We keep getting asked by cell builders for an arm that loads and unloads marking and finishing cells, and the big suppliers' packages are too expensive for the small workshops they serve. I want our own six-axis industrial robot arm, on its pedestal and with its gripper, sold as one catalogue item. Plan on 1,000 a year. Parts and assembly should stay under €15,000 without the control cabinet, which we already have: it supplies 400 V to the motor drives, 24 V and 6 bar air.

It has to carry 12 kg at the flange, gripper included, with the load's centre up to 100 mm in front of the flange, and reach 1.85 m from the waist axis to the wrist centre. At least 6 kg of the 12 must be left for the part. Parts are round, 176 to 184 mm across; the arm grips them and also pushes them home with a blunt tool, without a tool change. Speeds: 175°/s on the first three axes, 360°/s on the next two, 500°/s on the last. The waist must cover a full 360°. I'd like it to come back to a point within 0.1 mm.

The tool flange must be ISO 9409-1-40-4-M6, because customers own tools for it. Our standard cell floor has four M16 anchors on a 500 x 1,100 mm rectangle; the waist axis stands midway between the long sides, 300 mm in from one short side. Everything together must stay under 500 kg for the customers' forklifts. The cells are dry but full of fine dust, which mustn't reach gears or electronics. And if somebody gets pinned with the drives off, a person standing at the base must be able to free any single axis by hand.

**Design reasoning**

**What the load asks of each joint**

1. *Worst pose.* The arm is stretched level. With estimated masses, the moment at the shoulder is (39 kg × 0.45 m + 45 × 0.9 + 10 × 1.3 + 10 × 1.7 + 12 × 1.89) × 9.81 ≈ 1,090 N m. The elbow sees about 250 N m. At the wrist, 12 kg at 0.185 m gives 22 N m.

2. *Link lengths.* The shoulder lies 150 mm ahead of the waist axis, the lower arm is 900 mm long, and the forearm runs 795 mm out from an axis 115 mm above the elbow. Reach is 150 + 900 + √(795² + 115²) = 1,853 mm.

**Where the weight sits**

3. *No parallel link.* Driving the elbow from the shoulder through a link would take a 5.5 kg motor and a 6.9 kg reducer off the elbow. That saves 12.4 × 0.9 × 9.81 = 109 N m, a tenth of the shoulder's load, and costs a bar and two more joints. A single reducer carries the whole load, so the link loses.

4. *Wrist motors at the elbow.* Those of axes 5 and 6 weigh 3.2 kg. At the wrist they would add 3.2 × 0.8 × 9.81 = 25 N m to shoulder and elbow, and their cables would have to survive ±400° of roll. Two concentric shafts through the forearm carry the motion instead.

5. *Lower arm on one side of the frame.* Motor 2 sits opposite, coaxial with the joint. A fork would need a second main bearing in line with the first.

**Three joints that can't afford play**

6. *Cycloidal reducers on axes 1 to 3.* One minute of arc at 1.85 m is 0.54 mm, so plain gear trains are out here. The reducers are bought with main bearings and seals; their tilting-moment rating and lost motion have to be confirmed with the order, since 0.1 mm there is 0.19 minutes.
   - Axis 1: 2.5 kW motor, 119.5:1, held to 960 N m because the reducer is rated for 980. With about 200 kg m² to turn, the 2,400 N m peak gives 12 rad/s², full speed in 0.25 s.
   - Axis 2: 12 N m × 121 × 0.84 ≈ 1,220 N m, against 1,090.
   - Axis 3: 3.8 N m × 126 × 0.81 ≈ 390 N m, against 250.

7. *Friction carries the shocks.* At the shoulder, twelve M12 of class 12.9 hold 12 × 72 kN × 0.12 × 62 mm = 6,400 N m, against a shock of five times rated, 6,125 N m. Hardened 19 mm washers bring the pressure under the heads to 72,000 / 140 mm² ≈ 510 MPa. Cast aluminium would yield, so the lower arm is ductile iron. A dowel in a radial slot clocks it without fighting the centring pilot.

8. *A hollow waist.* The motor stands 160 mm off axis and drives through a helical pair. This frees a 62 mm bore for the harness, and 0.8 m of loose cable in the base takes the half turn each way.

9. *A stop that allows 360°.* A fixed 36 mm pin against the 20 mm lug would lose 28 mm at a radius of 205 mm, 8° at each end. The pin hangs on a pivot and swings 18° before it stops the frame, which gives those degrees back.

**A wrist the budget can bear**

10. *Gears in place of three more precision reducers.* The cost aim decides this. Hobbed module 1 spur gears and straight bevels give 60.2:1 on axis 4 and 53.6:1 on axes 5 and 6. Rated torques are 65, 55 and 20 N m; axes 4 and 5 need 22. A 6 kg part held 150 mm off axis 6 needs 9 N m there, plus about 2 for the gripper. The mitre gears, not the motor, set the 20 N m.

11. *Setting the backlash.* Each crown wheel has its own shim, and the wrist motors shift in their seats. The spur meshes on fixed centres keep at least 0.11 mm of backlash for hardening growth and bore errors.

12. *Forearm tube in aluminium.* At its 80 mm journal with a 58 mm bore the section modulus is 36,400 mm³, so even the elbow's 950 N m peak gives a nominal 26 MPa. Two angular-contact bearings 100 mm apart carry it. A hardened steel sleeve takes the seal, which would wear aluminium.

**One tool with two ends**

13. *A cross column.* It carries the gripper on one end and the blunt setting head on the other, and half a turn of axis 6 swaps them. The finger tips stand 90 mm from the centre with ±5 mm of stroke, so they take 170 to 190 mm. The grip holds 4 × 400 N × 0.15 = 240 N, four times the weight of a 6 kg part. With 200 N a jaw it would hold 120 N, and a part moved at 20 m/s², gravity included, would use up all of that.

**Floor, cables and freeing a trapped person**

14. *Pedestal.* Two foot plates meet the given anchors, and a welded box carries a 25 mm top. The shoulder's 3,000 N m peak across 500 mm pulls each of two anchors with 3 kN, and the 6,125 N m shock with 6 kN, which the floor's anchors must bear. Three M16 screws hold the base on it, and two sleeves locate it.

15. *Brake release.* Every motor has a spring brake. Six buttons behind a guard plate release one brake each, but only while a seventh is held, so no single stuck button or shorted transistor holds a brake open. Two thumb screws hold the plate, because a hex key would have to be found first. The board opens the brakes of axes 2 and 3 in short pulses, so that the arm sinks in steps.

16. *Harness.* Power, resolver and signal lines and one air hose rise through the waist, loop round the shoulder and follow the lower arm in two clamps. A square rubber bush on a bracket of the connector cover takes pull and twist ahead of the terminals.

**How it is made at 1,000 a year**

- Base, frame, lower arm: sand-cast ductile iron. Arm housing, tube housing, forearm tube, wrist fork and wrist cover: sand-cast aluminium. Patterns cost little and cores give hollow sections; shapes need 1.5° of draft and machined pads.
- Connector cover: gravity die cast, since its open shape draws from a metal die without a sand core.
- Rear cover and elbow hood: injection moulded in PC-ABS, walls of about 3 mm.
- Gears: hobbed or milled, then case hardened, bores and seats ground. The helical waist pair is cut from tempered steel, with no later heat to distort it.
- Plates, brackets and valve box: laser cut, folded where needed. The valve box and its lid are welded at the corners.
- Bought: motors, reducers, bearings, seals, connectors, gripper, valves.

**Order of assembly and service**

1. Hang reducer 1 under the frame, screw it to the base, and bolt the base to the pedestal.
2. Turn motor 1's helical pinion into mesh; fit reducer 2, motor 2 and the lower arm.
3. On a bench, build forearm, gears and wrist motors. Load the wrist through the open side of its fork, shim it and close its cover.
4. Join the upper arm to the lower arm, then fit motor 3.
5. Draw in the harness; close the covers; fit valves and tool.
6. Fill with oil and calibrate at the zero marks. Motors come out singly, and the boards leave with the connector cover.

**Check against the brief**

Play-free reducers for axes 4 to 6 and dowels for the elbow reducer's case aren't in the model below. The buyer's answers on the 0.1 mm and the hoist hold up its release, as do the quotes, the gripper maker's word and the trial of the brake release.

- 12 kg, centre 100 mm out: met on the torques above; the reducers' tilting moments are still to be confirmed.
- 6 kg for the part: to be weighed. The gripper is estimated at 4.5 kg and its mounting takes a little more, leaving about 7, so the gripper may come out 1 kg heavier. Its maker has still to confirm 400 N a jaw in a body 104 mm across and 40 mm high, with up to 32 N m on each jaw's guide. The grip holds a 6 kg part against 40 m/s² in all. With a part on, the controller keeps the arm to half of that, 20 m/s² with gravity included, which rules out lifting harder than 1 g and axis 1's full 12 rad/s² at full reach.
- Reach: met, 1,853 mm.
- Part size: met, 170 to 190 mm.
- Two tools: met, but the conduit limits axes 4 and 6 to 90° either way, so a swap uses all of axis 6's swing. With the gripper on, axis 5 reaches its ends only with the flange turned 60 to 90°.
- Speeds: met one axis at a time, but raising the stretched arm at 175°/s takes 1,090 × 3.05 / 0.84 ≈ 4.0 kW from the 2.5 kW motor 2, which it can give only briefly. Axis 6 at 500°/s runs its motor at 4,470 of 5,000 rpm, which leaves room for only 60°/s of axis 5 in the adverse direction. With a part on, the waist's 175°/s at full reach means 3.05² × 2.02 = 19 m/s², 21 with gravity, so the grip's limit of 20 holds it to about 168°/s there until a firmer grip is proven.
- Full turn: met, ±180°, with almost nothing to spare: the pin's tip swings 97 × sin 18° = 30 mm against the 28 lost, and the cast lug's tolerance must stay within those 2 mm.
- 0.1 mm: missed through the wrist's play, otherwise to be tested, and at risk. Wherever the load changes sides, axis 5 keeps about 6 minutes of play, 0.15 mm at the flange, and axis 6 about 12, which is 0.5 mm at a part held 150 mm off its axis. Axis 4 keeps about 6 as well, 0.26 mm at that part with the wrist straight. Play-free reducers right at axes 4 to 6 would cure it but strain the €15,000: does the buyer want them, or 0.1 mm only where the load stays on one side?
- Flange, anchors and supply: met, with four M6 on a 40 mm circle, anchor holes at 500 × 1,100 mm with the waist 300 mm in, and only 400 V, 24 V and 6 bar used.
- Under 500 kg: met, 284 (arm) + 161 (pedestal) + 9 (valve box and gripper) = 454 kg, partly estimated; the first one must be weighed, oil included.
- Dust: to be tested. The arm's gears are sealed and electronics gasketed; the gripper's rack and pinion aren't shown sealed, so its maker must offer a dust-tight version. The valve box and its lid have welded corners, since open ones would let dust reach the valve terminal. A strip of sponge rubber seals the lid and a rubber bung the conduit's end at the tool, and the valves blow out through a silencer in the box's rear wall.
- Freeing an axis: to be tested. It needs the cabinet's 24 V but no tool, and the reducers must turn backwards by hand. A released arm sinks. Stretched, it weighs 1,090 / 1.7 ≈ 640 N at the wrist, too much for a person to hold, so the brake board lets axes 2 and 3 down in short pulses, still to be tested, with a hoist on the arm if it lies on somebody. That isn't by hand: will the buyer allow it, or must axis 2 get a balancer?
- €15,000: not costed; quotes must come before release. The geared wrist, sand castings and laser-cut plates serve it.
- Thinnest margin: the elbow reducer's sixteen M6 hold 2,090 N m against a 2,060 N m shock, so their tightening must be controlled. That isn't enough: a tenth less preload or friction leaves 1,880, so this joint needs dowels, which aren't in the model yet.

design.py (build123d, millimetres) builds the pieces and their assembly, and ends with product, the parts list, where each made piece names the folder of its shop programs. Its other words: bodies: what moves as one, the first standing still; joins: how the copies of a body hold; joints: a tree, each at 0 in the pose drawn; holds_by: the pair that keeps a setting, or hand, or load; couples: gears, screws, belts and cables; followers: pushed along until they touch; cables: drawn only; order: each copy with the way it comes from, and how far; show: about six seconds of the product at work; stands: false if it is held, hung or bolted down; mounted: what a wall, door or bench holds; pushed: stays until it is moved on; yearly: how many are made in a year; spec: the ratings, loads, sizes and flows of such a product; turn: leaves its place by turning; drives: what moves each axis; tools: tool points with their payload. Part 1 of 6:

FILE: design.py
"""Six-axis industrial robot arm, 12 kg at 1.85 m, on its pedestal."""

import math
from collections import defaultdict, namedtuple
from functools import cache

from build123d import *


# A spot is (y, z) across X, (x, z) across Y and (x, y) across Z. A way ("+X") points out of the metal.
Cut = namedtuple("Cut", "kind way spots d top floor cored", defaults=[0])  # a machined feature
Gear = namedtuple("Gear", "module teeth shift helix backlash", defaults=[0, 0.055])  # each gear of a mesh gives its backlash
Bevel = namedtuple("Bevel", "module teeth mate shift face")
Round = namedtuple("Round", "outside inside", defaults=[()])  # a turned piece: (diameter, z) along each side
Motor = namedtuple("Motor", "flats corner flange thick circle bolt spigot length shaft reach seal")
Reducer = namedtuple("Reducer", "flange thick circle bolts bolt body high carrier face input")
Stop = namedtuple("Stop", "centre radius angles lug wide seat root")  # the lug's place at both ends, and the buffers that it meets


def ring(d, count, first=0, centre=(0, 0)):
    return around(d, [first + 360 * k / count for k in range(count)], centre)


def around(d, angles, centre=(0, 0)):
    return [(centre[0] + d / 2 * math.cos(math.radians(a)), centre[1] + d / 2 * math.sin(math.radians(a))) for a in angles]


def grid(centre, wide, high):
    return [(centre[0] + i * wide / 2, centre[1] + j * high / 2) for i, j in ((1, 1), (-1, 1), (-1, -1), (1, -1))]


def pair(centre, wide, high=0):
    return [(centre[0] + i * wide / 2, centre[1] + i * high / 2) for i in (-1, 1)]


def steps(z, *lands):
    """(diameter, z) points of a stepped side that starts at z; each land is (diameter, where it ends)."""
    starts = [z, *(end for _, end in lands)]
    return [p for start, (d, end) in zip(starts, lands) for p in ((d, start), (d, end))]


def rounded(corners):
    """An outline is a belt round circles (u, v, r), anticlockwise; r < 0 is hollow. This one rounds a polygon."""
    circles = []
    for before, (u, v, r), after in zip(corners[-1:] + corners, corners, corners[1:] + corners):
        a, b = math.atan2(v - before[1], u - before[0]), math.atan2(after[1] - v, after[0] - u)
        r = math.copysign(r, math.sin(b - a))
        k = r / (1 + math.cos(b - a))
        circles.append((u - k * (math.sin(a) + math.sin(b)), v + k * (math.cos(a) + math.cos(b)), r))
    return circles


def mirrored(half):
    return rounded(half + [(-u, v, r) for u, v, r in half[::-1] if u])


def oblong(centre, wide, high, r):
    return [(*spot, r) for spot in dict.fromkeys(grid(centre, wide - 2 * r, high - 2 * r))]


def octagon(flats, corner, r):
    half = flats / 2
    return mirrored([(half - corner, -half, r), (half, corner - half, r), (half, half - corner, r), (half - corner, half, r)])


def inset(circles, by):
    return [(u, v, r - by) for u, v, r in circles]


def swung(circles, angle, centre=(0, 0)):
    c, s = math.cos(math.radians(angle)), math.sin(math.radians(angle))
    return [(centre[0] + u * c - v * s, centre[1] + u * s + v * c, r) for u, v, r in circles]


def past_lug(stop, near, far, inner, outer, r):
    """An oblong at each end of a joint: from near to far beyond the lug, between two radii."""
    return [swung(oblong(((inner + outer) / 2, way * (stop.lug + near + far) / 2), outer - inner, far - near, r), angle, stop.centre) for way, angle in zip((1, -1), stop.angles)]


def pitch_circle(gear):
    return gear.module * gear.teeth / math.cos(math.radians(gear.helix))


def tip(gear):
    return round(pitch_circle(gear) + 2 * gear.module * (1 + gear.shift), 2)


def dots(way, spots, surface):
    return Cut("recess", way, spots, 4, surface + 2 * sign(way), surface - 1.5 * sign(way))


def dowel_slot(way, centre, spot, d, top, floor):
    """A dowel or pilot at the centre locates the piece; the dowel at the spot only clocks it, in a slot that points to the centre."""
    angle = math.degrees(math.atan2(spot[1] - centre[1], spot[0] - centre[0]))
    return Cut("slot", way, [(*end, (d + SLOT_PLAY) / 2) for end in ring(SLOT_TRAVEL, 2, angle, spot)], 0, top, floor)


def sign(way):
    return -1 if way[0] == "-" else 1


# ---- Axes and pose
SHOULDER = (150, 445)
LOWER_ARM = 900
ELBOW_OFFSET = 115
FOREARM = 795
FLANGE_FACE = 85
POSE = {"waist": 141, "shoulder": -1, "elbow": 34, "roll": 34, "bend": -36, "turn": -25.4}
RANGE = {"waist": (-180, 180), "shoulder": (-95, 155), "elbow": (-180, 75), "roll": (-400, 400), "bend": (-120, 120), "turn": (-400, 400)}

# ---- Fits and shop sizes
MIDDLE = (0, 0)
PRESS = 0.02  # ground gear bores on ground, keyed seats
TIGHT = 0.01  # bearing rings, k5 and K7
CUP_IN_STEEL, CUP_IN_ALUMINIUM = 0.015, 0.03  # drawn cups, N6 and R6
SHRINK = 0.045  # the seal sleeve, and the large rings in aluminium, P7, which stay tight when warm
SHIM = 0.5  # each is picked from a set on assembly
SLIP = 0.05
FLOAT = 0.02  # the outer ring of a floating bearing, G7
SLOT_PLAY, SLOT_TRAVEL = 0.02, 1.5  # of a dowel, across and along its slot
LEAD_IN = 0.5
EDGE_BREAK = 0.3  # the programs break the cut edges that a hand meets; they are drawn square
STOCK = 3
DRAFT = math.tan(math.radians(1.5))
BEVEL_BACKLASH = 0.05  # of each gear, as cut; the shims then set the tightest spot
PITCH = {3: 0.5, 4: 0.7, 5: 0.8, 6: 1, 8: 1.25, 10: 1.5, 12: 1.75, 16: 2}
FINE_PITCH = {10: 1, 16: 1.5, 20: 1.5, 25: 1.5, 32: 1.5, 80: 2}
CLEAR = {3: 3.4, 4: 4.5, 5: 5.5, 6: 6.6, 8: 9, 10: 11, 12: 13.5, 16: 18.5}
CAP_HEAD = {3: (5.5, 2.5), 4: (7, 3), 5: (8.5, 4), 6: (10, 5), 8: (13, 6), 10: (16, 8), 12: (18, 10), 16: (24, 14)}  # ISO 4762
BUTTON_HEAD = {4: (7.6, 2.5), 5: (9.5, 3), 6: (10.5, 4)}  # ISO 7380
WASHER = {6: (6.4, 12, 1.6), 16: (17, 30, 3)}  # ISO 7089
KEY = {3: (3, 1.8, 1.4), 4: (4, 2.5, 1.8), 5: (5, 3, 2.3), 6: (6, 3.5, 2.8), 8: (7, 4, 3.3)}  # DIN 6885: height, depth in shaft and in hub

# ---- Pedestal
PEDESTAL_HEIGHT = 200
PEDESTAL_CENTRE, PEDESTAL_SIZE = (0, 170), (530, 1170)
PEDESTAL_TOP, PEDESTAL_WALL, PEDESTAL_FOOT = 25, 6, 12
PEDESTAL_BOX, PEDESTAL_SIDES = (516, 1156), 450
PEDESTAL_NOTCH_Y, PEDESTAL_NOTCH = -300, 70
PEDESTAL_FEET = [(0, -340), (0, 760)]  # one pair of anchors lies under the notches, the other beyond the top
PEDESTAL_FOOT_OUTLINE, ANCHORS, ANCHOR_HOLE = oblong(MIDDLE, 550, 150, 10), pair((0, 40), 500), 18
GUIDE_SLEEVE = Round(steps(-4, (25 - SLIP, 9)), steps(-4, (17, 9)))

# ---- Base: z from its sole, the connectors toward -y
FOOT = mirrored([(205, -198, 14), (255, -125, 14), (255, 102, 14), (196, 198, 30), (60, 278, 30)])
FOOT_HEIGHT, FOOT_PAD_HEIGHT = 16, 48
FOOT_BOLTS = [(-210, -130), (210, -130), (0, 244)]
FOOT_PAD = [(140, -192, 8), (203, -192, 10), (248, -128, 10), (246, -92, 10), (140, -70, 8)]
FRONT_PAD = mirrored([(62, 170, 8), (36, 272, 14)])
BASE_BODY = [(424, 8), (384, 140, 14), (322, 143, 10), (304, 153, 4)]
BASE_WELL = [(248, 125), (252, 154)]
BASE_ROOM = [(262, 14), (274, 9), (405, 9, 6), (367, 128, 8), (272, 128, 8), (268, 95, 6)]
BASE_POSTS = [(-190, -48), (182, 16), (-160, 92), (160, 92)]
POST = [(92, 10), (56, 146, 6)]
POST_ROOM, POST_BOSS = [(72, 9, 5), (46, 106, 10)], [(30, 112, 4), (34, 140)]
BOX_WALL = 7
POST_TOP = 143
BOX_REAR, BOX_TOP, BOX_HALF, BOX_FRONT = -297, 198, 157, -198
BOX_WINDOW = oblong((0, 112), 266, 120, 16)
STOP_RADIUS = 205
STOP_LUG = [(64, 56, 12, 150), (60, 54, 11, BOX_TOP - 1), (20, 48, 6, BOX_TOP + 4), (16, 44, 5, 211)]  # width, length, corner, z; stronger than the pin
BASE_DAMPER, BASE_DAMPER_SEAT = (-90, -256), 196
DECK_UNDER, DECK = 98, 120
HATCH, HATCH_COVER, HATCH_DEPTH, HATCH_THICK = 216, 252, 7, 2
HATCH_SCREWS, HATCH_BOSS = ring(236, 6), [(17, 12), (14, 26, 3)]
DECK_HOLES, BOX_DOTS = [(-168, 26), (163, -46)], [(-38, -257), (130, -272)]
DECK_SCREW, DECK_SCREW_SEAT, POST_WEB = (-164, -36), 142, (-134, -92)
SUMP, SUMP_Z, DRAIN_MOUTH = oblong((0, 44), 14, 24, 6), 109, 196  # under reducer 1 and inside its O-ring
DRAIN_RIB = oblong((0, 160), 30, 76, 5)

# ---- Connector cover
GASKET = 1
PANEL, PANEL_INSIDE, BROW = -380, -368, -400
COVER_OUTLINE = mirrored([(BOX_HALF, 35, 12), (BOX_HALF, 176, 14), (136, BOX_TOP, 14)])
COVER_SCREWS = [(-145, 47), (145, 47), (145, 170), (0, 186), (-145, 170)]
BROW_OUTLINE = mirrored([(153, 177, 5), (135, 195, 6)])
COVER_RIB = mirrored([(7, 177, 6), (18, 195.5, 2.5)])
PANEL_SHEET = 2
HOODS = [(-96, 88), (10, 88)]
HOOD_SCREW_PITCH, HOOD_LOCKS = (92, 34), [(-27, 28), (27, 28)]
HOOD_BASE, HOOD_LENGTH, ROUND_PLUG, AIR_COUPLING = 12, 72, 84, 48
POWER_CODE, SIGNAL_CODE, CODE_PIN = pair(MIDDLE, 64, 24), pair(MIDDLE, 64, -24), (4, 10)  # on the wrong socket a hood stands 10 mm proud: no contact or lock screw reaches
GUARD, GUARD_PITCH = (-80, 150), 98
GUARD_OUTLINE = mirrored([(47, -21, 5), (48, -8, 3), (58, 0, 5), (48, 8, 3), (47, 21, 5)])
GUARD_WINDOW, BUTTON_PITCH = (76, 18), 10.5
BLANK, BLANK_SIZE = (75, 146), (112, 46)
BLANK_HOLES = [(x, z) for x in (-46, 0, 46) for z in (-15, 15)]
AIR_INLET, SIGNAL_INLET = (80, 102), (116, 102)
BOARD_SEAT, BOARD_THICK = -360, 1.6
BRAKE_BOARD, BRAKE_BOARD_SIZE, BRAKE_BOARD_HOLES = (-80, 150), (88, 50), (78, 40)
MEASURE_BOARD, MEASURE_BOARD_SIZE, MEASURE_BOARD_HOLES = (70, 144), (116, 60), (96, 50)
BRAKE_PLUGS = {"supply": (-22, -17), "brakes": (14, -17)}
MEASURE_PLUGS = {"serial": (-35, 22), "resolver 1": (-16, 22), "resolver 2": (5, 22), "resolvers 3 to 6": (29, 22), "battery": (52, 8)}
BATTERY, BATTERY_PITCH = (96, 62), 52
COVER_EARTH, BASE_EARTH, EARTH_LUG = (40, 56), around(144, [250])[0], (5.3, 10, 1.5)

# ---- Harness anchor: it takes the pull and twist of axis 1 ahead of the terminals, and comes out with the connector cover
ANCHOR, ANCHOR_Y, ANCHOR_ROOM, ANCHOR_PITCH, ANCHOR_TWIST = (39, 112), -241, 62, 94, 56
ANCHOR_SHEET, ANCHOR_FOOT, ANCHOR_ARM, ANCHOR_HEAD, ANCHOR_BUSH, ANCHOR_COLLAR = 5, 38, 48, (30, 112), ANCHOR_ROOM + 2, 4
ANCHOR_FACE, ANCHOR_BOLTS = ANCHOR[0] - ANCHOR_ROOM / 2, pair((-18, 144), 0, 26)
ANCHOR_SCREWS = pair((ANCHOR_Y, ANCHOR[1]), 0, ANCHOR_PITCH)
FAN_Y, MOTOR_FAN, HARNESS_FAN = -304, [[(29, 120), (38, 108)], [(55, 86), (49, 108)]], [(24, 94), (64, 108), (61, 123), (76, 118)]  # where the lines pass each other behind the anchor

# ---- Axis 1: hollow cycloidal reducer, carrier on the deck, case under the frame
WAIST_CASE, WAIST_FLANGE, WAIST_CARRIER = 236, 284, 190
FRAME_RIM, WAIST_FLANGE_THICK = 186, 20
WAIST_CASE_BOLTS, WAIST_CARRIER_BOLTS = ring(262, 16, 11.25), ring(150, 9, 30)
WAIST_CENTRES, WAIST_MODULE, WAIST_TEETH, WAIST_RATIO = 160, 2, (108, 47), 52
WAIST_HELIX = math.degrees(math.acos(WAIST_MODULE * sum(WAIST_TEETH) / 2 / WAIST_CENTRES))
WAIST_WHEEL, WAIST_PINION = (Gear(WAIST_MODULE, teeth, 0, hand * WAIST_HELIX, 0.04) for teeth, hand in zip(WAIST_TEETH, (1, -1)))
WAIST_WHEEL_Z, WAIST_WHEEL_WEB, WAIST_WHEEL_BOLTS, WAIST_WHEEL_PILOT = 246, 8, ring(106, 6), 88
WAIST_WHEEL_BLANK = Round(steps(0, (tip(WAIST_WHEEL), 20)), steps(0, (WAIST_WHEEL_PILOT, WAIST_WHEEL_WEB), (196, 20)))
WAIST_PINION_BLANK = Round(steps(5, (42, 27), (tip(WAIST_PINION), 51)), steps(5, (24, 51)))  # z from the motor's face
CABLE_TUBE = Round([*steps(DECK_UNDER - 6, (106, DECK_UNDER), (72 - SLIP, SUMP_Z), (71, 270), (70, 284)), (66, 289)], [(69, DECK_UNDER - 6), *steps(DECK_UNDER - 2, (62, 289))])  # lead-in to DIN 3760
CABLE_TUBE_RING = (72, 2)
CABLE_TUBE_BOLTS = ring(92, 4, 45)
WAIST_SEAL, WAIST_SEAL_Z = (70, 90, 10), 279
GROMMET = [(73, 289.5), (77, 292), (77, 293), (74, 293), (74, 299.2), (80, 299.2), (78, 307, 2)]
HARNESS_CORES = [(4, 7.5, 8), (-7.6, 3.6, 4), (-7, -4.6, 4), (4, -7.6, 7)]  # power, signals, air and resolvers
MOTOR_CABLES, HARNESS_TWIST = [(12, pair(MIDDLE, 43)), (7, pair((0, 12), 40))], 52  # power and resolver: diameter, and the holes of motors 1 and 2
SLACK_LOOP, SLACK_LOOP_Z = [MIDDLE, (-20, 145), (125, 110), (125, -20), (56, -140)], 48  # with it, 0.8 m of loose torsion cable between grommet and anchor takes the half turn of axis 1

# ---- Frame: x forward, y to the motor side
WAIST_MOTOR, WAIST_MOTOR_Z = (-WAIST_CENTRES, 0), 295
FRAME_CONE = [(WAIST_FLANGE, FRAME_RIM - 7), (WAIST_FLANGE, 214, 30), (262, 288, 22), (120, 298, 20), (0, 301)]
FRAME_ROOM = [(230, 150), (230, 198, 3), (236, 204, 3), (236, 271, 4), (84, 278), (68, 278), (68, 330)]
CHEEK = [(240, 237, 170, 75, 83, 56), (285, 258, 180, 86, 100, 54), (360, 266, 200, 90, 104, 46), (440, 268, 215, 92, 96, 37)]  # z, nose, corner, right, left, rear
CHEEK_ROOM = rounded([(152, 205, 8), (176, 205, 8), (176, 322, 10), (84, 328, 8), (84, 304, 8), (146, 296, 20)])
DRUM = [(239, -95, 3), (246, 0), (245, 6, 3)]
SCOOP = rounded([(5, 620, 5), (5, 415, 90), (75, 335, 110), (170, 318, 5), (170, 620, 5)])
DRUM_PAD = rounded([(92, 540, 5), (182, 550, 5), (162, 580, 8), (108, 580, 8)])
MOTOR_PAD = rounded([(-84, -73, 16), (-84, 73, 16), (-232, 73, 16), (-235, 0, 300), (-232, -73, 16)])
CUP, SHOULDER_MOTOR_Y, SHOULDER_SEAT = 210, -15, -45
LIFTING_EYE, EYE_HOLE = (24, 535), (54, 550)
CUP_NOTCH, CUP_PLUG, CONE_BOSS = oblong((266, 446), 48, 28, 6), around(170, [258.75], SHOULDER)[0], (24, 270)
STOP_PIN, STOP_PIVOT_Z = Round(steps(-97, (36, 14))), 300
STOP_PIVOT_SEAT = 240
SHOULDER_PLUGS = around(162, (0, 90), SHOULDER)
WAIST_PLUG, WAIST_PLUG_SEAT = (20, 222), 133
FILL_PLUG, FILL_PLUG_SEAT = (-30, 85), 294

# ---- Servo motors
LARGE = Motor(124, 22, 140, 14, 165, 8, 110, 237, 24, 50, (118, 3))
MEDIUM = Motor(90, 17, 100, 10, 115, 6, 80, 170, 19, 40, (86, 2))
SMALL = Motor(60, 17, 60, 8, 70, 5, 50, 140, 14, 18, (52, 1.5))
SHORT = SMALL._replace(length=120)  # axis 6, with a brake that suits its mitre gears
WAIST_MOTOR_BOLTS = ring(LARGE.circle, 4, 45, WAIST_MOTOR)
MOTOR_BOX_HEIGHT, MOTOR_BOX_FLOOR, MOTOR_LID = 44, 11, 3
MOTOR_BOX_SCREWS = grid(MIDDLE, 112, 58)
MOTOR_LID_SCREWS = [(55, 0), *grid(MIDDLE, 76, 108)]
MOTOR_GLAND = (32, 36, 30, 26)  # thread, flats, height, bore: the plugs pass the bore, and the slit insert then goes round the leads
MOTOR_GLAND_Z, GLAND_HOLES, GLAND_INSERT = MOTOR_BOX_HEIGHT / 2, (-4.5, 7), (12, 26)
MOTOR_KEY = {24: (8, 28, 33), 19: (6, 28, 23), 14: (5, 10, 9)}  # by shaft: width, length, and its middle from the motor's face
POWER_PLUG = rounded([(10, -7, 1), (10, 4, 1), (7, 7, 1), (-10, 7, 1), (-10, -7, 1)])  # one corner is its key
RESOLVER_PLUG = rounded([(4, -8, 1), (4, 8, 1), (-1, 8, 1), (-4, 5, 1), (-4, -8, 1)])  # narrower and taller, so that neither mates with the other's socket
PLUGS, PLUG_LENGTH, SOCKETS, SOCKET_FLOOR = (POWER_PLUG, RESOLVER_PLUG), 22, (-5.5, 11.5), 18
MOTOR_BOX_ROOM, MOTOR_LID_OUTLINE = octagon(92, 14, 8), octagon(122, 21.5, 4)

# ---- Cycloidal reducers of axes 2 and 3
SHOULDER_REDUCER, SHOULDER_RATIO = Reducer(221, 24, 202, 16, 10, 180, 63, 150, 70, 36), 121
ELBOW_REDUCER, ELBOW_RATIO = Reducer(159, 18, 145, 16, 6, 128, 45, 106, 50, 30), 126
SHOULDER_BOLTS = around(124, [group + a for group in (90, 210, 330) for a in (-30, -10, 10, 30)])
ELBOW_BOLTS = around(84, [group + a for group in (30, 150, 270) for a in (-26, 0, 26)])
SHOULDER_DOWEL, ELBOW_DOWEL = (0, -62), (0, 42)
# The reducers' screws are of class 12.9: M12 tightened to 125 N m (72 kN), M10 to 73 N m (49 kN), M6 to 14 N m (15 kN). Degreased, at a friction of 0.12,
# the carriers of axes 1 to 3 hold 5800, 6400 and 2200 N m and the cases 12300, 9500 and 2090, against shocks of five times rated: 4900, 6125 and 2060.
REDUCER_GRADE = "12.9"
CARRIER_WASHER = (13, 19, 1.5)  # DIN 988, hardened: it keeps the M12 heads from sinking into the iron

# ---- Lower arm: z from axis 2
ELBOW = (0, LOWER_ARM)
ARM_PLAN = [(0, 0, 42), (52, 120, 36), (31, 780, 36), (*ELBOW, 27), (-31, 780, 36), (-52, 120, 36)]
ARM_ROOM = [circle for circle in ARM_PLAN if circle[0]]
ARM_OUTER, ARM_SEAM, ARM_CREASE, ARM_INNER, ARM_BEVEL, ARM_WALL = -210, -175, -141, -116, 22, 6
LOWER_HUB = [(222, -94, 3), (225, -137), (229, -138), (230, ARM_CREASE), (212, -181, 5)]
UPPER_HUB = [(172, -105, 3), (176, ARM_CREASE), (168, -186, 5)]
LOWER_BOLT_SEAT, UPPER_BOLT_SEAT = -140, -152
LOWER_WASHER_SEAT = LOWER_BOLT_SEAT + CARRIER_WASHER[2]
ARM_WINDOWS, ARM_WINDOW = [(-4, 441), (-4, 599)], (54, 78)
ARM_OUTER_WINDOW = oblong((0, 480), 56, 150, 27)
ARM_BOSSES = grid((0, 420), 104, 190)
ARM_BOSS_TOP = -216
ARM_COLLAR, COLLAR_DOTS = oblong((0, 752), 126, 60, 5), [(50, 730), (57, 746)]
ARM_STUDS, ARM_KNOBS, HUB_PAD = [(66, 177), (64, 212), (59, 409)], [(-66, 174), (-72, 140)], swung(oblong((110, 0), 16, 56, 3), 20)
FIXTURE_HOLES = ring(32, 4, 45) + pair(ELBOW, 11)
LOWER_BOLT_WINDOW, UPPER_BOLT_WINDOW = oblong((0, 57), 94, 36, 17), oblong((0, LOWER_ARM - 40), 62, 28, 13)
CLAMPS, CLAMP_PITCH, CLAMP_ROOM, CLAMP_WIDTH, CLAMP_TOE, CLAMP_SHEET = [(0, 220), (0, 680)], 70, 38, 24, 9, 2
BUSH, HARNESS_Y = (CLAMP_ROOM + 2, 20), ARM_BOSS_TOP - CLAMP_ROOM / 2
CLAMP_SCREWS = [spot for clamp in CLAMPS for spot in pair(clamp, CLAMP_PITCH)]
LOWER_LUG_RADIUS, LOWER_LUG_ANGLE, LOWER_LUG_SIZE, LOWER_LUG_TIP = 170, 75, (50, 42), -96
LUG_RECESS, LUG_RECESS_FLOOR = oblong((54, 166), 108, 82, 8), -130
UPPER_LUG_RADIUS, UPPER_LUG_ANGLES, UPPER_LUG_D, UPPER_LUG_TIP = 143, (-71, -109), 22, -100
ARM_DAMPER, ARM_DAMPER_SEAT = (ARM_SEAM, 263), 84
DAMPER = (54, 12)
DAMPER_FLOOR, DAMPER_SLEEVE = 3.6, (6.4, 8, 3)

# ---- End stops of axes 2 and 3: the lower arm's lugs squeeze rubber buffers against cast walls
OVERRUN, BUFFER_LENGTH, BUFFER_SCREW, BUFFER_WALL, BUFFER_TOP = 2, 36, 25, 22, -113
SHOULDER_ENDS, ELBOW_ENDS = ((low - OVERRUN, high + OVERRUN) for low, high in (RANGE["shoulder"], RANGE["elbow"]))
SHOULDER_STOP = Stop(SHOULDER, LOWER_LUG_RADIUS, [LOWER_LUG_ANGLE - end for end in SHOULDER_ENDS], LOWER_LUG_SIZE[1], 48, -86, 80)
ELBOW_STOP = Stop(MIDDLE, UPPER_LUG_RADIUS, [lug + end for lug, end in zip(UPPER_LUG_ANGLES, ELBOW_ENDS[::-1])], UPPER_LUG_D, 28, -98, 122)

# ---- Arm housing: x forward and z up from axis 3
ROLL_AXIS = (0, ELBOW_OFFSET)
CASE_TOP = [(96, 190, 30), (80, 230, 20), (36, 252, 30), (0, 254, 100)]
GEAR_CASE = mirrored([(0, 30, 100), (96, 36, 30), *CASE_TOP])
MOTOR_CASE = mirrored([(96, 91, 10), *CASE_TOP])
REAR_CUP = mirrored([(92, 107, 10), (92, 182, 14), (38, 250, 14)])
CASE_REAR, MOTOR_WALL, CASE_JOINT, PAPER = 20, 79, 150, 0.5
REAR_COVER_END, COVER_WALL = -135, 3
REAR_COVER_SCREWS = [(-80, 99), (80, 99), (74, 219), (-74, 219)]
CASE_SCREWS = [(80, 56), (85, 168), (32, 238), (-69, 223), (-85, 146), (-80, 56)]
CASE_DOWELS = [(87, 100), (-87, 90)]
BELLY = [(0, 0, 88), (66, -48, 80), (112, 50, 30)]
BELLY_ROOM = [(81, -101, 10), (97, -74, 26), (114, -44, 22), (116, 8, 16), (94, 12, 12)]
KEEL_POCKET = [(20, -89, 6), (55, -106, 7), (53, -76, 7)]  # these three core out the corners between the reducer's room and its neighbours
SADDLE_POCKETS = [([(36, 81, 6), (57, 66, 6), (57, 112, 6), (36, 112, 6)], -70, 0), (oblong((39, 94), 20, 48, 6), 0, 70)]  # outline, from and to in y
CASE_PLAN = rounded([(152, -110, 2), (155, 0, 300), (152, 110, 2), (18, 110, 2), (15, 0, 300), (18, -110, 2)])
ENTRY_PAD, CABLE_ROOM = oblong((140, -24), 26, 142, 6), oblong((90, -34), 84, 104, 22)
CABLE_DUCT = [(oblong((45, 24), 32, 40, 6), 40), (oblong((45, 4), 32, 34, 6), 88), (oblong((45, 3), 32, 34, 6), 120)]
BELLY_RIGHT, BELLY_LEFT, ELBOW_SEAT, ELBOW_MOTOR_Y = -83, 84, -80, -5
BELLY_SCREW, BELLY_SCREW_SEAT = (69, -33), 134
HOOD_SEAT, HOOD_END = 98, 188
HOOD_MOUTH = rounded([(64, -108, 12), (64, 59, 12), (-100, 59, 12), (-100, 12, 12), (-62, -68, 12), (36, -120, 12)])
HOOD_CROWN = rounded([(57, -60, 9), (57, 55, 9), (-95, 55, 9), (-95, 20, 9), (-54, -54, 9), (40, -70, 9)])
HOOD_FLANGE = [(x, min(z, 38), r + 13) for x, z, r in HOOD_MOUTH]  # it passes under the valve box
HOOD_SCREWS = [(71, -70), (71, 38), (-107, 38), (-88, -30), (-30, -93), (24, -122)]
HARNESS_ENTRY, HARNESS_ENTRY_D = (-44, -38), 44
SERVICE, SERVICE_BRACKET, SERVICE_HOLES = (-4, -64), (30, 76, 52), pair((20, 6), 0, 44)
SERVICE_SCREWS = [(SERVICE[0] + y, SERVICE[1] + z) for y, z in SERVICE_HOLES]
SERVICE_OUTLETS = [((18, 32), 16), ((-18, 32), 20)]
BRACKET_SHEET = 3
SPLITTER_PITCH = 62
CASE_PLUG, CASE_PLUG_SEAT = (112, -8), 253
DRAIN_PLUG, ELBOW_PLUGS, ELBOW_PLUG_SEAT = (96, 72), pair((-42, 0), 0, 64), -76

# ---- Tube housing and forearm tube
NOSE_PLATE, NOSE_END, NOSE_D, NOSE_SCREW_SEAT = 192, 299, 150, 174
NOSE = [(164, 176), (162, 192, 30), (153, 206, 40), (NOSE_D - 1, NOSE_END + STOCK)]
NOSE_POCKET = [(10, 192, 14), (52, 184, 14), (52, 198, 14), (0, 217, 14), (-32, 216, 14)]
NOSE_HOLES = [*pair((0, 205), 58), (-63, 182)]
ROLL_BEARING, ROLL_BEARINGS_X = (80, 110, 16), (168, 268)
ROLL_SEAL, ROLL_SEAL_X = (95, 120, 12), 286
LOCKNUT = (80, 105, 15)  # DIN 981 KM16
WRIST_JOINT = -150  # from the wrist's centre
TUBE_END = FOREARM + WRIST_JOINT - PAPER
TUBE_SKIN = [(148, 298), (148, 338, 36), (102, 378, 50), (84, 570, 120), (100, 626)]
TUBE_ROOM = [(38, 110), (38, 182, 3), (58, 196, 10), (58, 316, 12), (110, 334, 8), (110, 346, 10), (86, 374, 40), (68, 570, 30), (68, 596, 8), (32, 612, 3), (32, 690)]
TUBE_SHOULDER, TUBE_FILLET, TUBE_RING = 301, 2.5, (42, 2)
TUBE_FLANGE, TUBE_RECESS, TUBE_SCREW_SEAT = 614, 637, 631
TUBE_FLARE = [(TUBE_FLANGE - 18, 39, 41, 30), (TUBE_FLANGE, 53, 48, 34), (TUBE_FLANGE + 14, 65, 51, 21)]  # x, half width, half height, corner
TUBE_TURNED = Round(steps(CASE_JOINT, (80, 186), (79, 266), (80 + TIGHT, 284), (85 + SHRINK, TUBE_SHOULDER)), steps(CASE_JOINT, (47.2, 151.6), (42 - TIGHT, 165)))
SEAL_SLEEVE = Round(steps(284, (ROLL_SEAL[0], TUBE_SHOULDER)), [*steps(284, (85, TUBE_SHOULDER - TUBE_FILLET)), (85 + 2 * TUBE_FILLET, TUBE_SHOULDER)])
BEARING_SPACER = Round(*(steps(ROLL_BEARINGS_X[0] + ROLL_BEARING[2], (d, ROLL_BEARINGS_X[1])) for d in (88, 81)))  # lapped to length for the preload once the outer rings are pressed in

# ---- Gears of the wrist drives
# On fixed centres the backlash leaves room for quench growth, run-out and bore position: 0.19 mm against 0.07 + 0.05 + 0.04 at the roll wheel,
# and 0.15 against 0.04 + 0.03 + 0.05 at the wrist wheels. The flanks run as hardened in place of ground ones
MOTOR_PINION, IDLER_WHEEL, SHAFT_WHEEL = Gear(1, 13, 0.4), Gear(1, 87, -0.4), Gear(1, 107, -0.4)
IDLER_PINION, ROLL_WHEEL = Gear(1, 14, 0.4, backlash=0.06), Gear(1, 126, -0.4, backlash=0.08)
SHAFT_GEAR, WRIST_WHEEL = Gear(1, 33, 0), Gear(1, 43, 0)
IDLER_ANGLE, MOTOR_ANGLE = 120, {"roll": 45, "bend": 150, "turn": 30}
IDLER = around(IDLER_PINION.teeth + ROLL_WHEEL.teeth, [IDLER_ANGLE], ROLL_AXIS)[0]
WRIST_MOTORS = {
    "roll": around(MOTOR_PINION.teeth + IDLER_WHEEL.teeth, [MOTOR_ANGLE["roll"]], IDLER)[0],
    **{axis: around(MOTOR_PINION.teeth + SHAFT_WHEEL.teeth, [MOTOR_ANGLE[axis]], ROLL_AXIS)[0] for axis in ("bend", "turn")},
}
MOTOR_FACE, MOTOR_SHIFT = {"roll": 81, "bend": 67, "turn": 53}, 0.15  # each motor is shifted in its seat to set the backlash
MOTOR_PAD_THICK, MOTOR_THREAD = 20, 13.5  # the motors' screws hold by 12 mm, 2.4 d
IDLER_WALL = 105
WAVE_WASHER = (17.8, 21.6, 0.3, 1.2)  # bore, outside, sheet and fitted height; free it is 2.06 high, and over the stack's +-0.2 it presses with 23 to 37 N
MOTOR_PINION_BLANK = Round(steps(3, (25, 19.5), (23, 21.5), (11, 36), (15.8, 48)), steps(3, (SMALL.shaft - PRESS, SMALL.reach + 0.5)))  # its soft hub is warmed and shrunk on over the key; z from the motor's face
KEYWAY_RELIEF, KEYWAY_END = 6, 15  # the blind keyway runs out in a cross hole, which vents the bore too
IDLER_SHAFT = Round(steps(IDLER_WALL - 6, (10 + TIGHT, IDLER_WALL), (11.5, 114), (12 + PRESS, 131), (16.8, 149), (11.5, 160), (10 + TIGHT, 168)))  # its front journal is cooled to slide into the 6000
IDLER_WHEEL_BLANK = Round(steps(116, (24, 118), (88.2, 128), (24, 131)), steps(116, (12, 131)))
ROLL_WHEEL_BLANK = Round(steps(132, (127.2, 148), (78, CASE_JOINT), (42 - PRESS, 156)), steps(132, (40, 139), (36, 156)))
ROLL_WHEEL_BOLTS, ROLL_WHEEL_SEAT = ring(61, 8), 139
BEND_WHEEL_BLANK = Round(steps(104, (108.2, 114), (34, 124)), steps(104, (22, 124)))
TURN_WHEEL_BLANK = Round(steps(86, (22, 90), (108.2, 100), (22, 103)), steps(86, (10, 103)))
SHAFT_SPACER, SPACER_SEAL = Round(steps(124, (30, 156)), steps(124, (25, 156))), (30, 40, 7)  # the seal keeps the gear case's oil out of the forearm
OUTER_SHAFT = Round(steps(104, (22 + PRESS, 124), (25 + TIGHT, 165), (28, 612), (25 + TIGHT, 648), (22 + PRESS, 664)), steps(104, (16 - CUP_IN_STEEL, 115), (14, 650), (16 - CUP_IN_STEEL, 664)))
INNER_SHAFT = Round(steps(86, (10 + PRESS, 103), (12, 665), (10 + PRESS, 678)))
OUTER_GEAR_BLANK = Round(steps(648, (30, 654), (35, 664)), steps(648, (22, 664)))
INNER_GEAR_BLANK = Round(steps(665, (22, 668), (35, 678)), steps(665, (10, 678)))
THRUST_WASHER, INNER_SEAL = (12.2, 22, 0.8), (12, 16, 3)
KEYSEATS = {  # width, length, z of the middle
    "idler": [(4, 10, 123)], "outer": [(3, 16, 114), (3, 10, 656)], "inner": [(3, 10, 95), (3, 10, 671.5)],
    "pinion": [(4, 20, 130)], "mitre": [(5, 14, 21.5)], "flange": [(5, 14, -24)],
}
BALL_6000, BALL_6002, BALL_6804, BALL_6810, BALL_6900 = (10, 26, 8), (15, 32, 9), (20, 32, 7), (50, 65, 7), (10, 22, 6)
BALL_6905, BALL_3202, NEEDLE_1210, NEEDLE_2212 = (25, 42, 9), (15, 35, 15.9), (12, 16, 10), (22, 28, 12)
SHAFT_BEARINGS_X, SHAFT_SEAL, SHAFT_SEAL_X = (156, 627), (25, 37, 7), 619
SHAFT_FLOOR = SHAFT_BEARINGS_X[1] - 0.5  # the rear 6905 locates the steel shaft, and the front one floats as the aluminium tube grows
IDLER_FLOOR = IDLER_WALL - BALL_6900[2] - WAVE_WASHER[3] - SHIM  # the 6000 locates the idler, and the 6900 floats on the wave washer

# ---- Wrist: from its centre, y along axis 5 toward the cover
PINION_Y = (SHAFT_GEAR.teeth + WRIST_WHEEL.teeth) / 2
PINIONS = pair(MIDDLE, 2 * PINION_Y)
CROWN, BEVEL_PINION = Bevel(1.75, 60, 12, -0.35, 14), Bevel(1.75, 12, 60, 0.35, 14)
MITRE = Bevel(2.5, 17, 17, 0, 10)
WRIST_FLANGE = [(66, -52, 20), (68, 0, 200), (66, 52, 20), (-66, 52, 20), (-68, 0, 200), (-66, -52, 20)]
WRIST_BODY = [(-155, 66, 66, 52, 20), (-122, 66, 65, 52, 16), (-84, 61, 63, 52, 7), (-20, 54, 60, 53, 6)]  # x, closed side, cover side, half height, corner
WRIST_HEAD = [(0, -83), (80, -81.5, 3), (86, -67, 3), (116, -65, 8), (134, -52, 8), (136, -10), (142, 16), (142, 66), (0, 69)]
WRIST_SCREWS, JOINT_DOWELS = grid(MIDDLE, 104, 76), pair((28, 0), 0, 82)
WRIST_GEAR_ROOM = [(PINION_Y, 0, 24), (0, 24, 14), (-PINION_Y, 0, 24), (0, -24, 14)]
WRIST_WALL, RETAINER_THICK, RETAINER_SCREWS = -112, 3, pair(MIDDLE, 0, 56)
OIL_WAYS, OIL_WAY = grid(MIDDLE, 60, 46), 8  # two from the plugs' room to each crown wheel: oil runs through the lower, air through the upper
MITRE_OIL_Z, MITRE_OIL_WAY = -28.5, 4  # four more lead past the 6810 to the mitre gears
FORK_GAP, FORK_FACE = 34, 63
FORK_THROAT = rounded([(90, -90, 5), (90, 90, 5), (-130, 90, 5), (-130, 73, 5), (-47, 13, 5), (-47, -13, 5), (-130, -73, 5), (-130, -90, 5)])
WRIST_COVER = [(0, 0, 71), (-73, 43, 10), (-73, -43, 10)]
WRIST_COVER_SCREWS = [*around(127, (23, 70, 117, -23, -70, -117)), (-73, 43), (-74, 0), (-73, -43)]
WRIST_COVER_SEAT, WRIST_COVER_EDGE, WRIST_COVER_CROWN = 67, 71, 76
WRIST_PLUG, WRIST_PLUG_SEAT, WRIST_PAD, WRIST_PAD_TOP = (-124, 24), 64, (-101, 0), 70
WRIST_PAD_HOLES = pair(WRIST_PAD, 0, 26)
WRIST_DOWELS, WRIST_DRAIN = [(64, 0), (-72, 22)], (WRIST_PLUG[0], -WRIST_PLUG[1])
TILT_SEALS, TILT_SEAL_Y, TILT_SEAL_END, WRIST_RING = [(95, 110, 6), (100, 112, 6)], 18, 24, (114, 2)  # the bore steps down to each
WRIST_ROOM = [(64, -68), (66, -59.5), (106, -59.5), (113, -56), (113, -31), (104, -26), (104, -15), (108, -15), (108, 95)]
CROWN_SEAT, CROWN_SCREW_SEAT, CROWN_BACK, TRUNNION_SEAT, TRUNNION_END = 48, 53, 56, 62, 71
CROWN_BOLTS, CROWN_PILOT, CROWN_FLANGE = ring(62, 6), 36, 74
CROSS_ROLLER, CROSS_ROLLER_TRACK, CROSS_ROLLER_Y = (20, 70, 12), (41.5, 3.4), 59
CROSS_ROLLER_INNER, CROSS_ROLLER_OUTER, CROSS_ROLLER_SINK = ring(28, 6, 30), ring(57, 6), 3.3
MITRE_FRONT, MITRE_BACK, MITRE_DISH, MITRE_SCREW_SEAT = 16.5, 31.5, 24, 37
MITRE_BORE, MITRE_HUB = 15, 26  # the press fit holds 49 N m before the key bears
TILT_DRUM = [(93.5, -25), *steps(-23, (95, -17), (100, 23)), (98.5, 25)]
TILT_HOUSING = Round(
    [*steps(-39, (CROWN_FLANGE, -25)), *TILT_DRUM, *steps(25, (CROWN_FLANGE, CROWN_SEAT - SHIM), (CROWN_PILOT - PRESS, TRUNNION_SEAT - SHIM), (25 + TIGHT, TRUNNION_END - 0.5))],
    steps(-39, (65 - TIGHT, -32), (62, 24)),
)
MITRE_SHAFT = Round(steps(13, (MITRE_BORE + PRESS, MITRE_BACK + SHIM), (50 + TIGHT, 39), (53, 41), (CROWN_FLANGE, CROWN_SEAT - SHIM), (CROWN_PILOT - PRESS, CROSS_ROLLER_Y), (CROSS_ROLLER[0] - TIGHT, 67)))
PINION_SHANK = steps(56, (22, 72), (20, 96.1 - SHIM), (15 + TIGHT, 112), (14 + PRESS, 146))
PINION_CUP_MOUTH, PINION_NEEDLE_X, PINION_RUN_OUT = -71, -58, 54
PINION_SPACER = Round(steps(70.2, (27.8, 94), (34.8, 96.1)), steps(70.2, (23, 96.1)))
WRIST_WHEEL_BLANK = Round(steps(-17, (21, -12), (45, -2), (21, 17)), steps(-17, (14, 17)))
WRIST_WHEEL_X = -129
FLANGE_SEAL, FLANGE_SEAL_X, FLANGE_BEARING_X, END_CAP_X = (22, 32, 5), 41, 33, -42.5
REAR_BEARING_X = -MITRE_BACK - SHIM  # the shim between it and the mitre gear sets the preload of the flange's two bearings

# ---- Tool flange, ISO 9409-1-40-4-M6
FLANGE_D, FLANGE_RECESS, FLANGE_HOLES, FLANGE_DOWEL = 50, 25, ring(40, 4, 45), (20, 0)
FLANGE_SHANK = [*steps(-40, (BALL_6002[0] + TIGHT, -MITRE_BACK), (MITRE_BORE + PRESS, -MITRE_FRONT), (19, 30)), *steps(31, (20 + TIGHT, 40), (22 - PRESS, 50))]
TOOL_FLANGE = Round([*FLANGE_SHANK, *steps(50, (28, 68)), (34, 73), *steps(73, (FLANGE_D, FLANGE_FACE))], steps(79, (FLANGE_RECESS, FLANGE_FACE)))
CLAMP_WASHER = Round(steps(0, (20, 4)), [(6.6, 0), (6.6, 0.6), (13.4, 4)])
ADAPTER_LENGTH, HOLDER_THICK, HOLDER_EYE = 40, 6, around(224, [106])[0]
HOLDER_OUTLINE = [(0, 0, 29), (*HOLDER_EYE, 22)]
ADAPTER = Round(steps(-10, (FLANGE_RECESS - SLIP, 0), (FLANGE_D + 2, ADAPTER_LENGTH), (FLANGE_RECESS - SLIP, 56)), steps(-10, (CLEAR[12], 56)))

# ---- Gripper: z along its column toward the fingers, from axis 6
COLUMN_ENDS, COLUMN_SEAT, COLUMN_SCREW_SEAT, COLUMN_PILOT, COLUMN_CIRCLE = (-72, 52), -27, -5, 20, 56
COLUMN_BOLTS = ring(COLUMN_CIRCLE, 4, 45)
COLUMN_PLATE, COLUMN_PLATE_SIZE, COLUMN_PLATE_THICK = (0, -12), (66, 84), 12
COLUMN = Round(steps(COLUMN_ENDS[0] - 3, (COLUMN_PILOT - SLIP, COLUMN_ENDS[0]), (74, COLUMN_ENDS[1]), (COLUMN_PILOT - SLIP, COLUMN_ENDS[1] + 3)))
HEAD_TOP, GRIPPER_SCREW_SEAT = 38, 30
SETTING_HEAD = Round(steps(0, (84, 26), (78, HEAD_TOP), (22, 62), (44, 70)), steps(0, (COLUMN_PILOT, 4)))  # the second tool
GRIPPER_D, GRIPPER_HEIGHT, JAW_RADIUS, JAW_TOP, JAW_STROKE, JAW_PINION = 104, 40, 32, 42, 10, 40
GRIPPER_SEAM, SENSOR, SENSOR_SIZE = 22, (45, 0), (10, 26, 10)
COIL_ANGLE, COIL_RADIUS, COIL_Z, TIE_Z, TIE_SIZE = 25, 39.5, 14, 32, (4.8, 1.3)  # the sensor's spare lead, tied to the column
JAW_SCREWS, JAW_ANGLES, COLUMN_SPINS = pair((JAW_RADIUS, 0), 12), (0, 90, 180, 270), (0, 18)
FINGER, FINGER_THICK, FINGER_ROOT = rounded([(20, 0, 2), (52, 0, 20), (106, 13, 6), (106, 68, 3), (90, 68, 3), (90, 27, 10), (52, 14, 20), (20, 14, 2)]), 15, 14

# ---- Valve box, on the left of the arm housing
VALVE_BOX, VALVE_BOX_SIZE, VALVE_BOX_DEPTH, VALVE_SHEET = (8, 166), (314, 200), 70, 1.5
VALVE_SEAT, VALVE_PLATE, VALVE_PLATE_OUTLINE = 124, 6, oblong(MIDDLE, 322, 204, 4)
VALVE_BOLTS = grid((88, 142), 84, 60)
VALVE_PILLARS, VALVE_PILLAR, VALVE_LID_DEPTH = grid(MIDDLE, 282, 168), 75, 14
VALVE_LID_SIZE = (VALVE_BOX_SIZE[0] + 4, VALVE_BOX_SIZE[1] + 4)
VALVES, VALVES_PITCH = (-70, 0), 110
CONDUIT_OUTLET, VALVE_GLANDS = (-44, 36), [(118, 24), (116, 50), (88, 50)]
CONDUIT_D = 28
CONDUIT_BUNG, CONDUIT_HOSES = (11, 18), 7.2  # where the bung sits in the fitting at the tool, and the pitch of its two hoses
EXHAUST_OUTLET, LID_SEAL = (20, 20), 8


# ---- Machining of the castings
def buffer_screws(stop):
    return [swung([(stop.radius, way * (stop.lug / 2 + BUFFER_SCREW), 0)], angle, stop.centre)[0][:2] for way, angle in zip((1, -1), stop.angles)]


def buffer_seats(stop):
    seats = past_lug(stop, -6, BUFFER_LENGTH, stop.radius - stop.wide / 2 - 9, stop.radius + stop.wide / 2 + 12, 8)
    return [*(Cut("pocket", "-Y", seat, 0, BUFFER_TOP, stop.seat) for seat in seats), Cut("tap", "-Y", buffer_screws(stop), 6, stop.seat, stop.seat + 9)]


# Zero marks: the two dots of a joint line up at 0, which tells the turn counters the right turn of the motor
MARKS = {
    "base": [dots("-Y", [(0, 206)], -228)],
    "frame": [dots("-X", [(0, 220)], -225), dots("-X", [(-88, SHOULDER[1] + 60)], SHOULDER[0] - 104)],
    "lower arm": [dots("-X", [(-104, 56)], -96), dots("-X", [(-114, LOWER_ARM)], -86)],
    "arm housing": [dots("-X", [(-72, 0)], -86)],
    "tube housing": [dots("-Z", [(NOSE_END - 5, 0)], ELBOW_OFFSET - NOSE_D / 2)],
    "forearm tube": [dots("-Z", [(TUBE_SHOULDER + 5, 0)], -74)],
    "wrist fork": [dots("-Z", [(0, -22)], -68)],
    "tilt housing": [dots("+Y", [(0, -10)], 50), dots("+X", [(22, 0)], 45)],
    "tool flange": [dots("-Y", [(0, 55)], -14)],
}
BASE_CUTS = [
    Cut("face", "-Z", oblong((0, -10), 540, 620, 10), 0, -STOCK, 0),
    Cut("seat", "-Z", [MIDDLE], HATCH_COVER + 2, 0, HATCH_DEPTH, HATCH),
    Cut("seat", "-Z", [MIDDLE], 172, DECK_UNDER - STOCK, DECK_UNDER, 66),
    Cut("fit", "-Z", [MIDDLE], 72, DECK_UNDER, DECK + 6, 66),
    Cut("seat", "-Z", [MIDDLE], CABLE_TUBE_RING[0] + 2.6 * CABLE_TUBE_RING[1], DECK_UNDER, DECK_UNDER + 0.8 * CABLE_TUBE_RING[1], 66),
    Cut("drill", "-Z", FOOT_BOLTS, CLEAR[16], 0, FOOT_PAD_HEIGHT + 4),
    Cut("fit", "-Z", FOOT_BOLTS[:2], 25, 0, 10, CLEAR[16]),
    Cut("tap", "-Z", HATCH_SCREWS, 5, HATCH_DEPTH, 19),
    Cut("tap", "-Z", [*CABLE_TUBE_BOLTS, BASE_EARTH], 5, DECK_UNDER, DECK_UNDER + 12),
    Cut("fit", "+Z", [MIDDLE], WAIST_CARRIER, 125, DECK, 66),
    Cut("pocket", "+Z", SUMP, 0, DECK, SUMP_Z - 3),
    Cut("seat", "+Z", FOOT_BOLTS, 36, FOOT_PAD_HEIGHT + 2, FOOT_PAD_HEIGHT),
    Cut("seat", "+Z", BASE_POSTS, 34, POST_TOP + STOCK, POST_TOP),
    Cut("pocket", "+Z", oblong(BASE_DAMPER, 58, 58, 10), 0, BOX_TOP + 1, BASE_DAMPER_SEAT),
    Cut("drill", "+Z", WAIST_CARRIER_BOLTS, CLEAR[12], DECK, DECK_UNDER - 1),
    Cut("tap", "+Z", BASE_POSTS, 12, POST_TOP, POST_TOP - 20),
    Cut("tap", "+Z", DECK_HOLES, 8, POST_TOP, POST_TOP - 8),
    Cut("seat", "+Z", [DECK_SCREW], 24, POST_TOP + 10, DECK_SCREW_SEAT),
    Cut("fine", "+Z", [DECK_SCREW], 10, DECK_SCREW_SEAT, DECK_SCREW_SEAT - 10),
    Cut("tap", "+Z", [BASE_DAMPER], 6, BASE_DAMPER_SEAT, BASE_DAMPER_SEAT - 15),
    Cut("face", "-Y", oblong((0, 100), 350, 230, 10), 0, BOX_REAR - STOCK, BOX_REAR),
    Cut("tap", "-Y", COVER_SCREWS, 6, BOX_REAR, BOX_REAR + 14),
]
BASE_JIG_CUTS = [
    Cut("recess", "+Y", [(0, SUMP_Z)], 12, DRAIN_MOUTH + 2, 50),
    Cut("fine", "+Y", [(0, SUMP_Z)], 16, DRAIN_MOUTH + 2, DRAIN_MOUTH - 14),
    dots("+Z", BOX_DOTS, BOX_TOP),
    *MARKS["base"],
]

FRAME_CUTS = [
    Cut("seat", "-Z", [MIDDLE], WAIST_FLANGE + 8, FRAME_RIM - 9, FRAME_RIM, 224),
    Cut("fit", "-Z", [MIDDLE], WAIST_CASE, FRAME_RIM, 206, 230),
    Cut("seat", "-Z", [MIDDLE], 74, 276, 302, 68),
    Cut("fit", "-Z", [MIDDLE], WAIST_SEAL[1], 277, WAIST_SEAL_Z + WAIST_SEAL[2], 74),
    Cut("seat", "-Z", [MIDDLE], 79, WAIST_SEAL_Z + WAIST_SEAL[2], GROMMET[2][1], 74),
    Cut("pocket", "-Z", oblong((STOP_RADIUS, 0), 37, 80, 14), 0, 238, STOP_PIVOT_Z + 22),
    Cut("tap", "-Z", WAIST_CASE_BOLTS, 10, FRAME_RIM, FRAME_RIM + 18),
    Cut("pocket", "+Z", oblong(WAIST_MOTOR, 156, 160, 20), 0, WAIST_MOTOR_Z + 6, WAIST_MOTOR_Z),
    Cut("fit", "+Z", [WAIST_MOTOR], LARGE.spigot, WAIST_MOTOR_Z, 268, 104),
    Cut("seat", "+Z", [FILL_PLUG], 22, FILL_PLUG_SEAT + 4, FILL_PLUG_SEAT),
    Cut("fine", "+Z", [FILL_PLUG], 10, FILL_PLUG_SEAT, 270),
    Cut("tap", "+Z", WAIST_MOTOR_BOLTS[::3], LARGE.bolt, WAIST_MOTOR_Z, WAIST_MOTOR_Z - 13),
    Cut("seat", "-Y", [SHOULDER], 226, -96, SHOULDER_SEAT, 172),
    Cut("fit", "-Y", [SHOULDER], SHOULDER_REDUCER.body, SHOULDER_SEAT, -36, 104),
    *buffer_seats(SHOULDER_STOP),
    Cut("tap", "-Y", ring(SHOULDER_REDUCER.circle, SHOULDER_REDUCER.bolts, 0, SHOULDER), 10, SHOULDER_SEAT, SHOULDER_SEAT + 19),
    Cut("seat", "+Y", [SHOULDER], 200, SHOULDER_MOTOR_Y + STOCK, SHOULDER_MOTOR_Y, 104),
    Cut("fit", "+Y", [SHOULDER], LARGE.spigot, SHOULDER_MOTOR_Y, -37, 104),
    Cut("tap", "+Y", ring(LARGE.circle, 4, 45, SHOULDER), LARGE.bolt, SHOULDER_MOTOR_Y, SHOULDER_MOTOR_Y - 13),
    Cut("fine", "+Y", SHOULDER_PLUGS, 10, SHOULDER_MOTOR_Y, -35),
    Cut("fine", "+Y", [CUP_PLUG], 20, SHOULDER_MOTOR_Y, -34),  # the drain of axis 2: its lower edge lies under the oil room's floor
    Cut("tap", "+Y", [EYE_HOLE], 6, 3, -9),
    Cut("pocket", "+Y", CUP_NOTCH, 0, 24, -8),
    Cut("seat", "+Y", [WAIST_PLUG], 22, 143, WAIST_PLUG_SEAT),
    Cut("fine", "+Y", [WAIST_PLUG], 10, WAIST_PLUG_SEAT, 113),
    Cut("pocket", "+X", oblong((0, STOP_PIVOT_Z + 4), 18, 42, 9), 0, 266, STOP_PIVOT_SEAT),
    Cut("drill", "+X", [(0, STOP_PIVOT_Z)], 10.5, STOP_PIVOT_SEAT, STOP_RADIUS),
    Cut("tap", "+X", [(0, STOP_PIVOT_Z)], 10, STOP_RADIUS - 18, STOP_RADIUS - 38),
]
FRAME_JIG_CUTS = [
    Cut("recess", "+Z", WAIST_MOTOR_BOLTS[1:3], 16, WAIST_MOTOR_Z + STOCK, WAIST_MOTOR_Z - 5),
    Cut("tap", "+Z", WAIST_MOTOR_BOLTS[1:3], LARGE.bolt, WAIST_MOTOR_Z + STOCK, WAIST_MOTOR_Z - 24),
    Cut("drill", "+Z", WAIST_MOTOR_BOLTS[1:3], LARGE.bolt - PITCH[LARGE.bolt], WAIST_MOTOR_Z + STOCK, WAIST_MOTOR_Z - 44),
    *MARKS["frame"],
]
SHOULDER_CARRIER_Y, ELBOW_CARRIER_Y = SHOULDER_SEAT - SHOULDER_REDUCER.face, ELBOW_SEAT - ELBOW_REDUCER.face
LOWER_ARM_CUTS = [
    Cut("seat", "+Y", [MIDDLE], 232, -94, -97, 176),
    Cut("seat", "+Y", [MIDDLE], 186, -97, -110, 140),
    Cut("fit", "+Y", [MIDDLE], SHOULDER_REDUCER.carrier, -110, SHOULDER_CARRIER_Y, 80),
    Cut("seat", "+Y", [ELBOW], 182, -105, -108, 124),
    Cut("seat", "+Y", [ELBOW], 134, -108, -126, 96),
    Cut("fit", "+Y", [ELBOW], ELBOW_REDUCER.carrier, -126, ELBOW_CARRIER_Y, 46),
    Cut("seat", "-Y", SHOULDER_BOLTS, 20, LOWER_BOLT_SEAT - 4, LOWER_WASHER_SEAT),
    Cut("seat", "-Y", [(x, z + LOWER_ARM) for x, z in ELBOW_BOLTS], 17, UPPER_BOLT_SEAT - 4, UPPER_BOLT_SEAT),
    Cut("seat", "-Y", ARM_BOSSES + CLAMP_SCREWS + CLAMPS, 32, ARM_BOSS_TOP - 2, ARM_BOSS_TOP),
    Cut("drill", "-Y", SHOULDER_BOLTS, CLEAR[12], LOWER_WASHER_SEAT, -113),
    Cut("drill", "-Y", [(x, z + LOWER_ARM) for x, z in ELBOW_BOLTS], CLEAR[10], UPPER_BOLT_SEAT, -128),
    dowel_slot("+Y", MIDDLE, SHOULDER_DOWEL, 10, SHOULDER_CARRIER_Y, SHOULDER_CARRIER_Y - 14),
    dowel_slot("+Y", ELBOW, (ELBOW_DOWEL[0], ELBOW_DOWEL[1] + LOWER_ARM), 8, ELBOW_CARRIER_Y, ELBOW_CARRIER_Y - 12),
    Cut("tap", "-Y", ARM_BOSSES, 8, ARM_BOSS_TOP, ARM_BOSS_TOP + 17),
    Cut("tap", "-Y", CLAMP_SCREWS, 6, ARM_BOSS_TOP, ARM_BOSS_TOP + 17),
    Cut("pocket", "-Y", oblong((ARM_DAMPER_SEAT + 11, ARM_DAMPER[1]), 22, 90, 11), 0, ARM_OUTER + 6, ARM_CREASE + 1),
    Cut("tap", "+X", [ARM_DAMPER], 6, ARM_DAMPER_SEAT, ARM_DAMPER_SEAT - 13),
]
LOWER_ARM_JIG_CUTS = [Cut("drill", "+Y", FIXTURE_HOLES, CLEAR[6], -127, UPPER_BOLT_SEAT - 8), dots("+Y", COLLAR_DOTS, ARM_INNER - 3), *MARKS["lower arm"]]
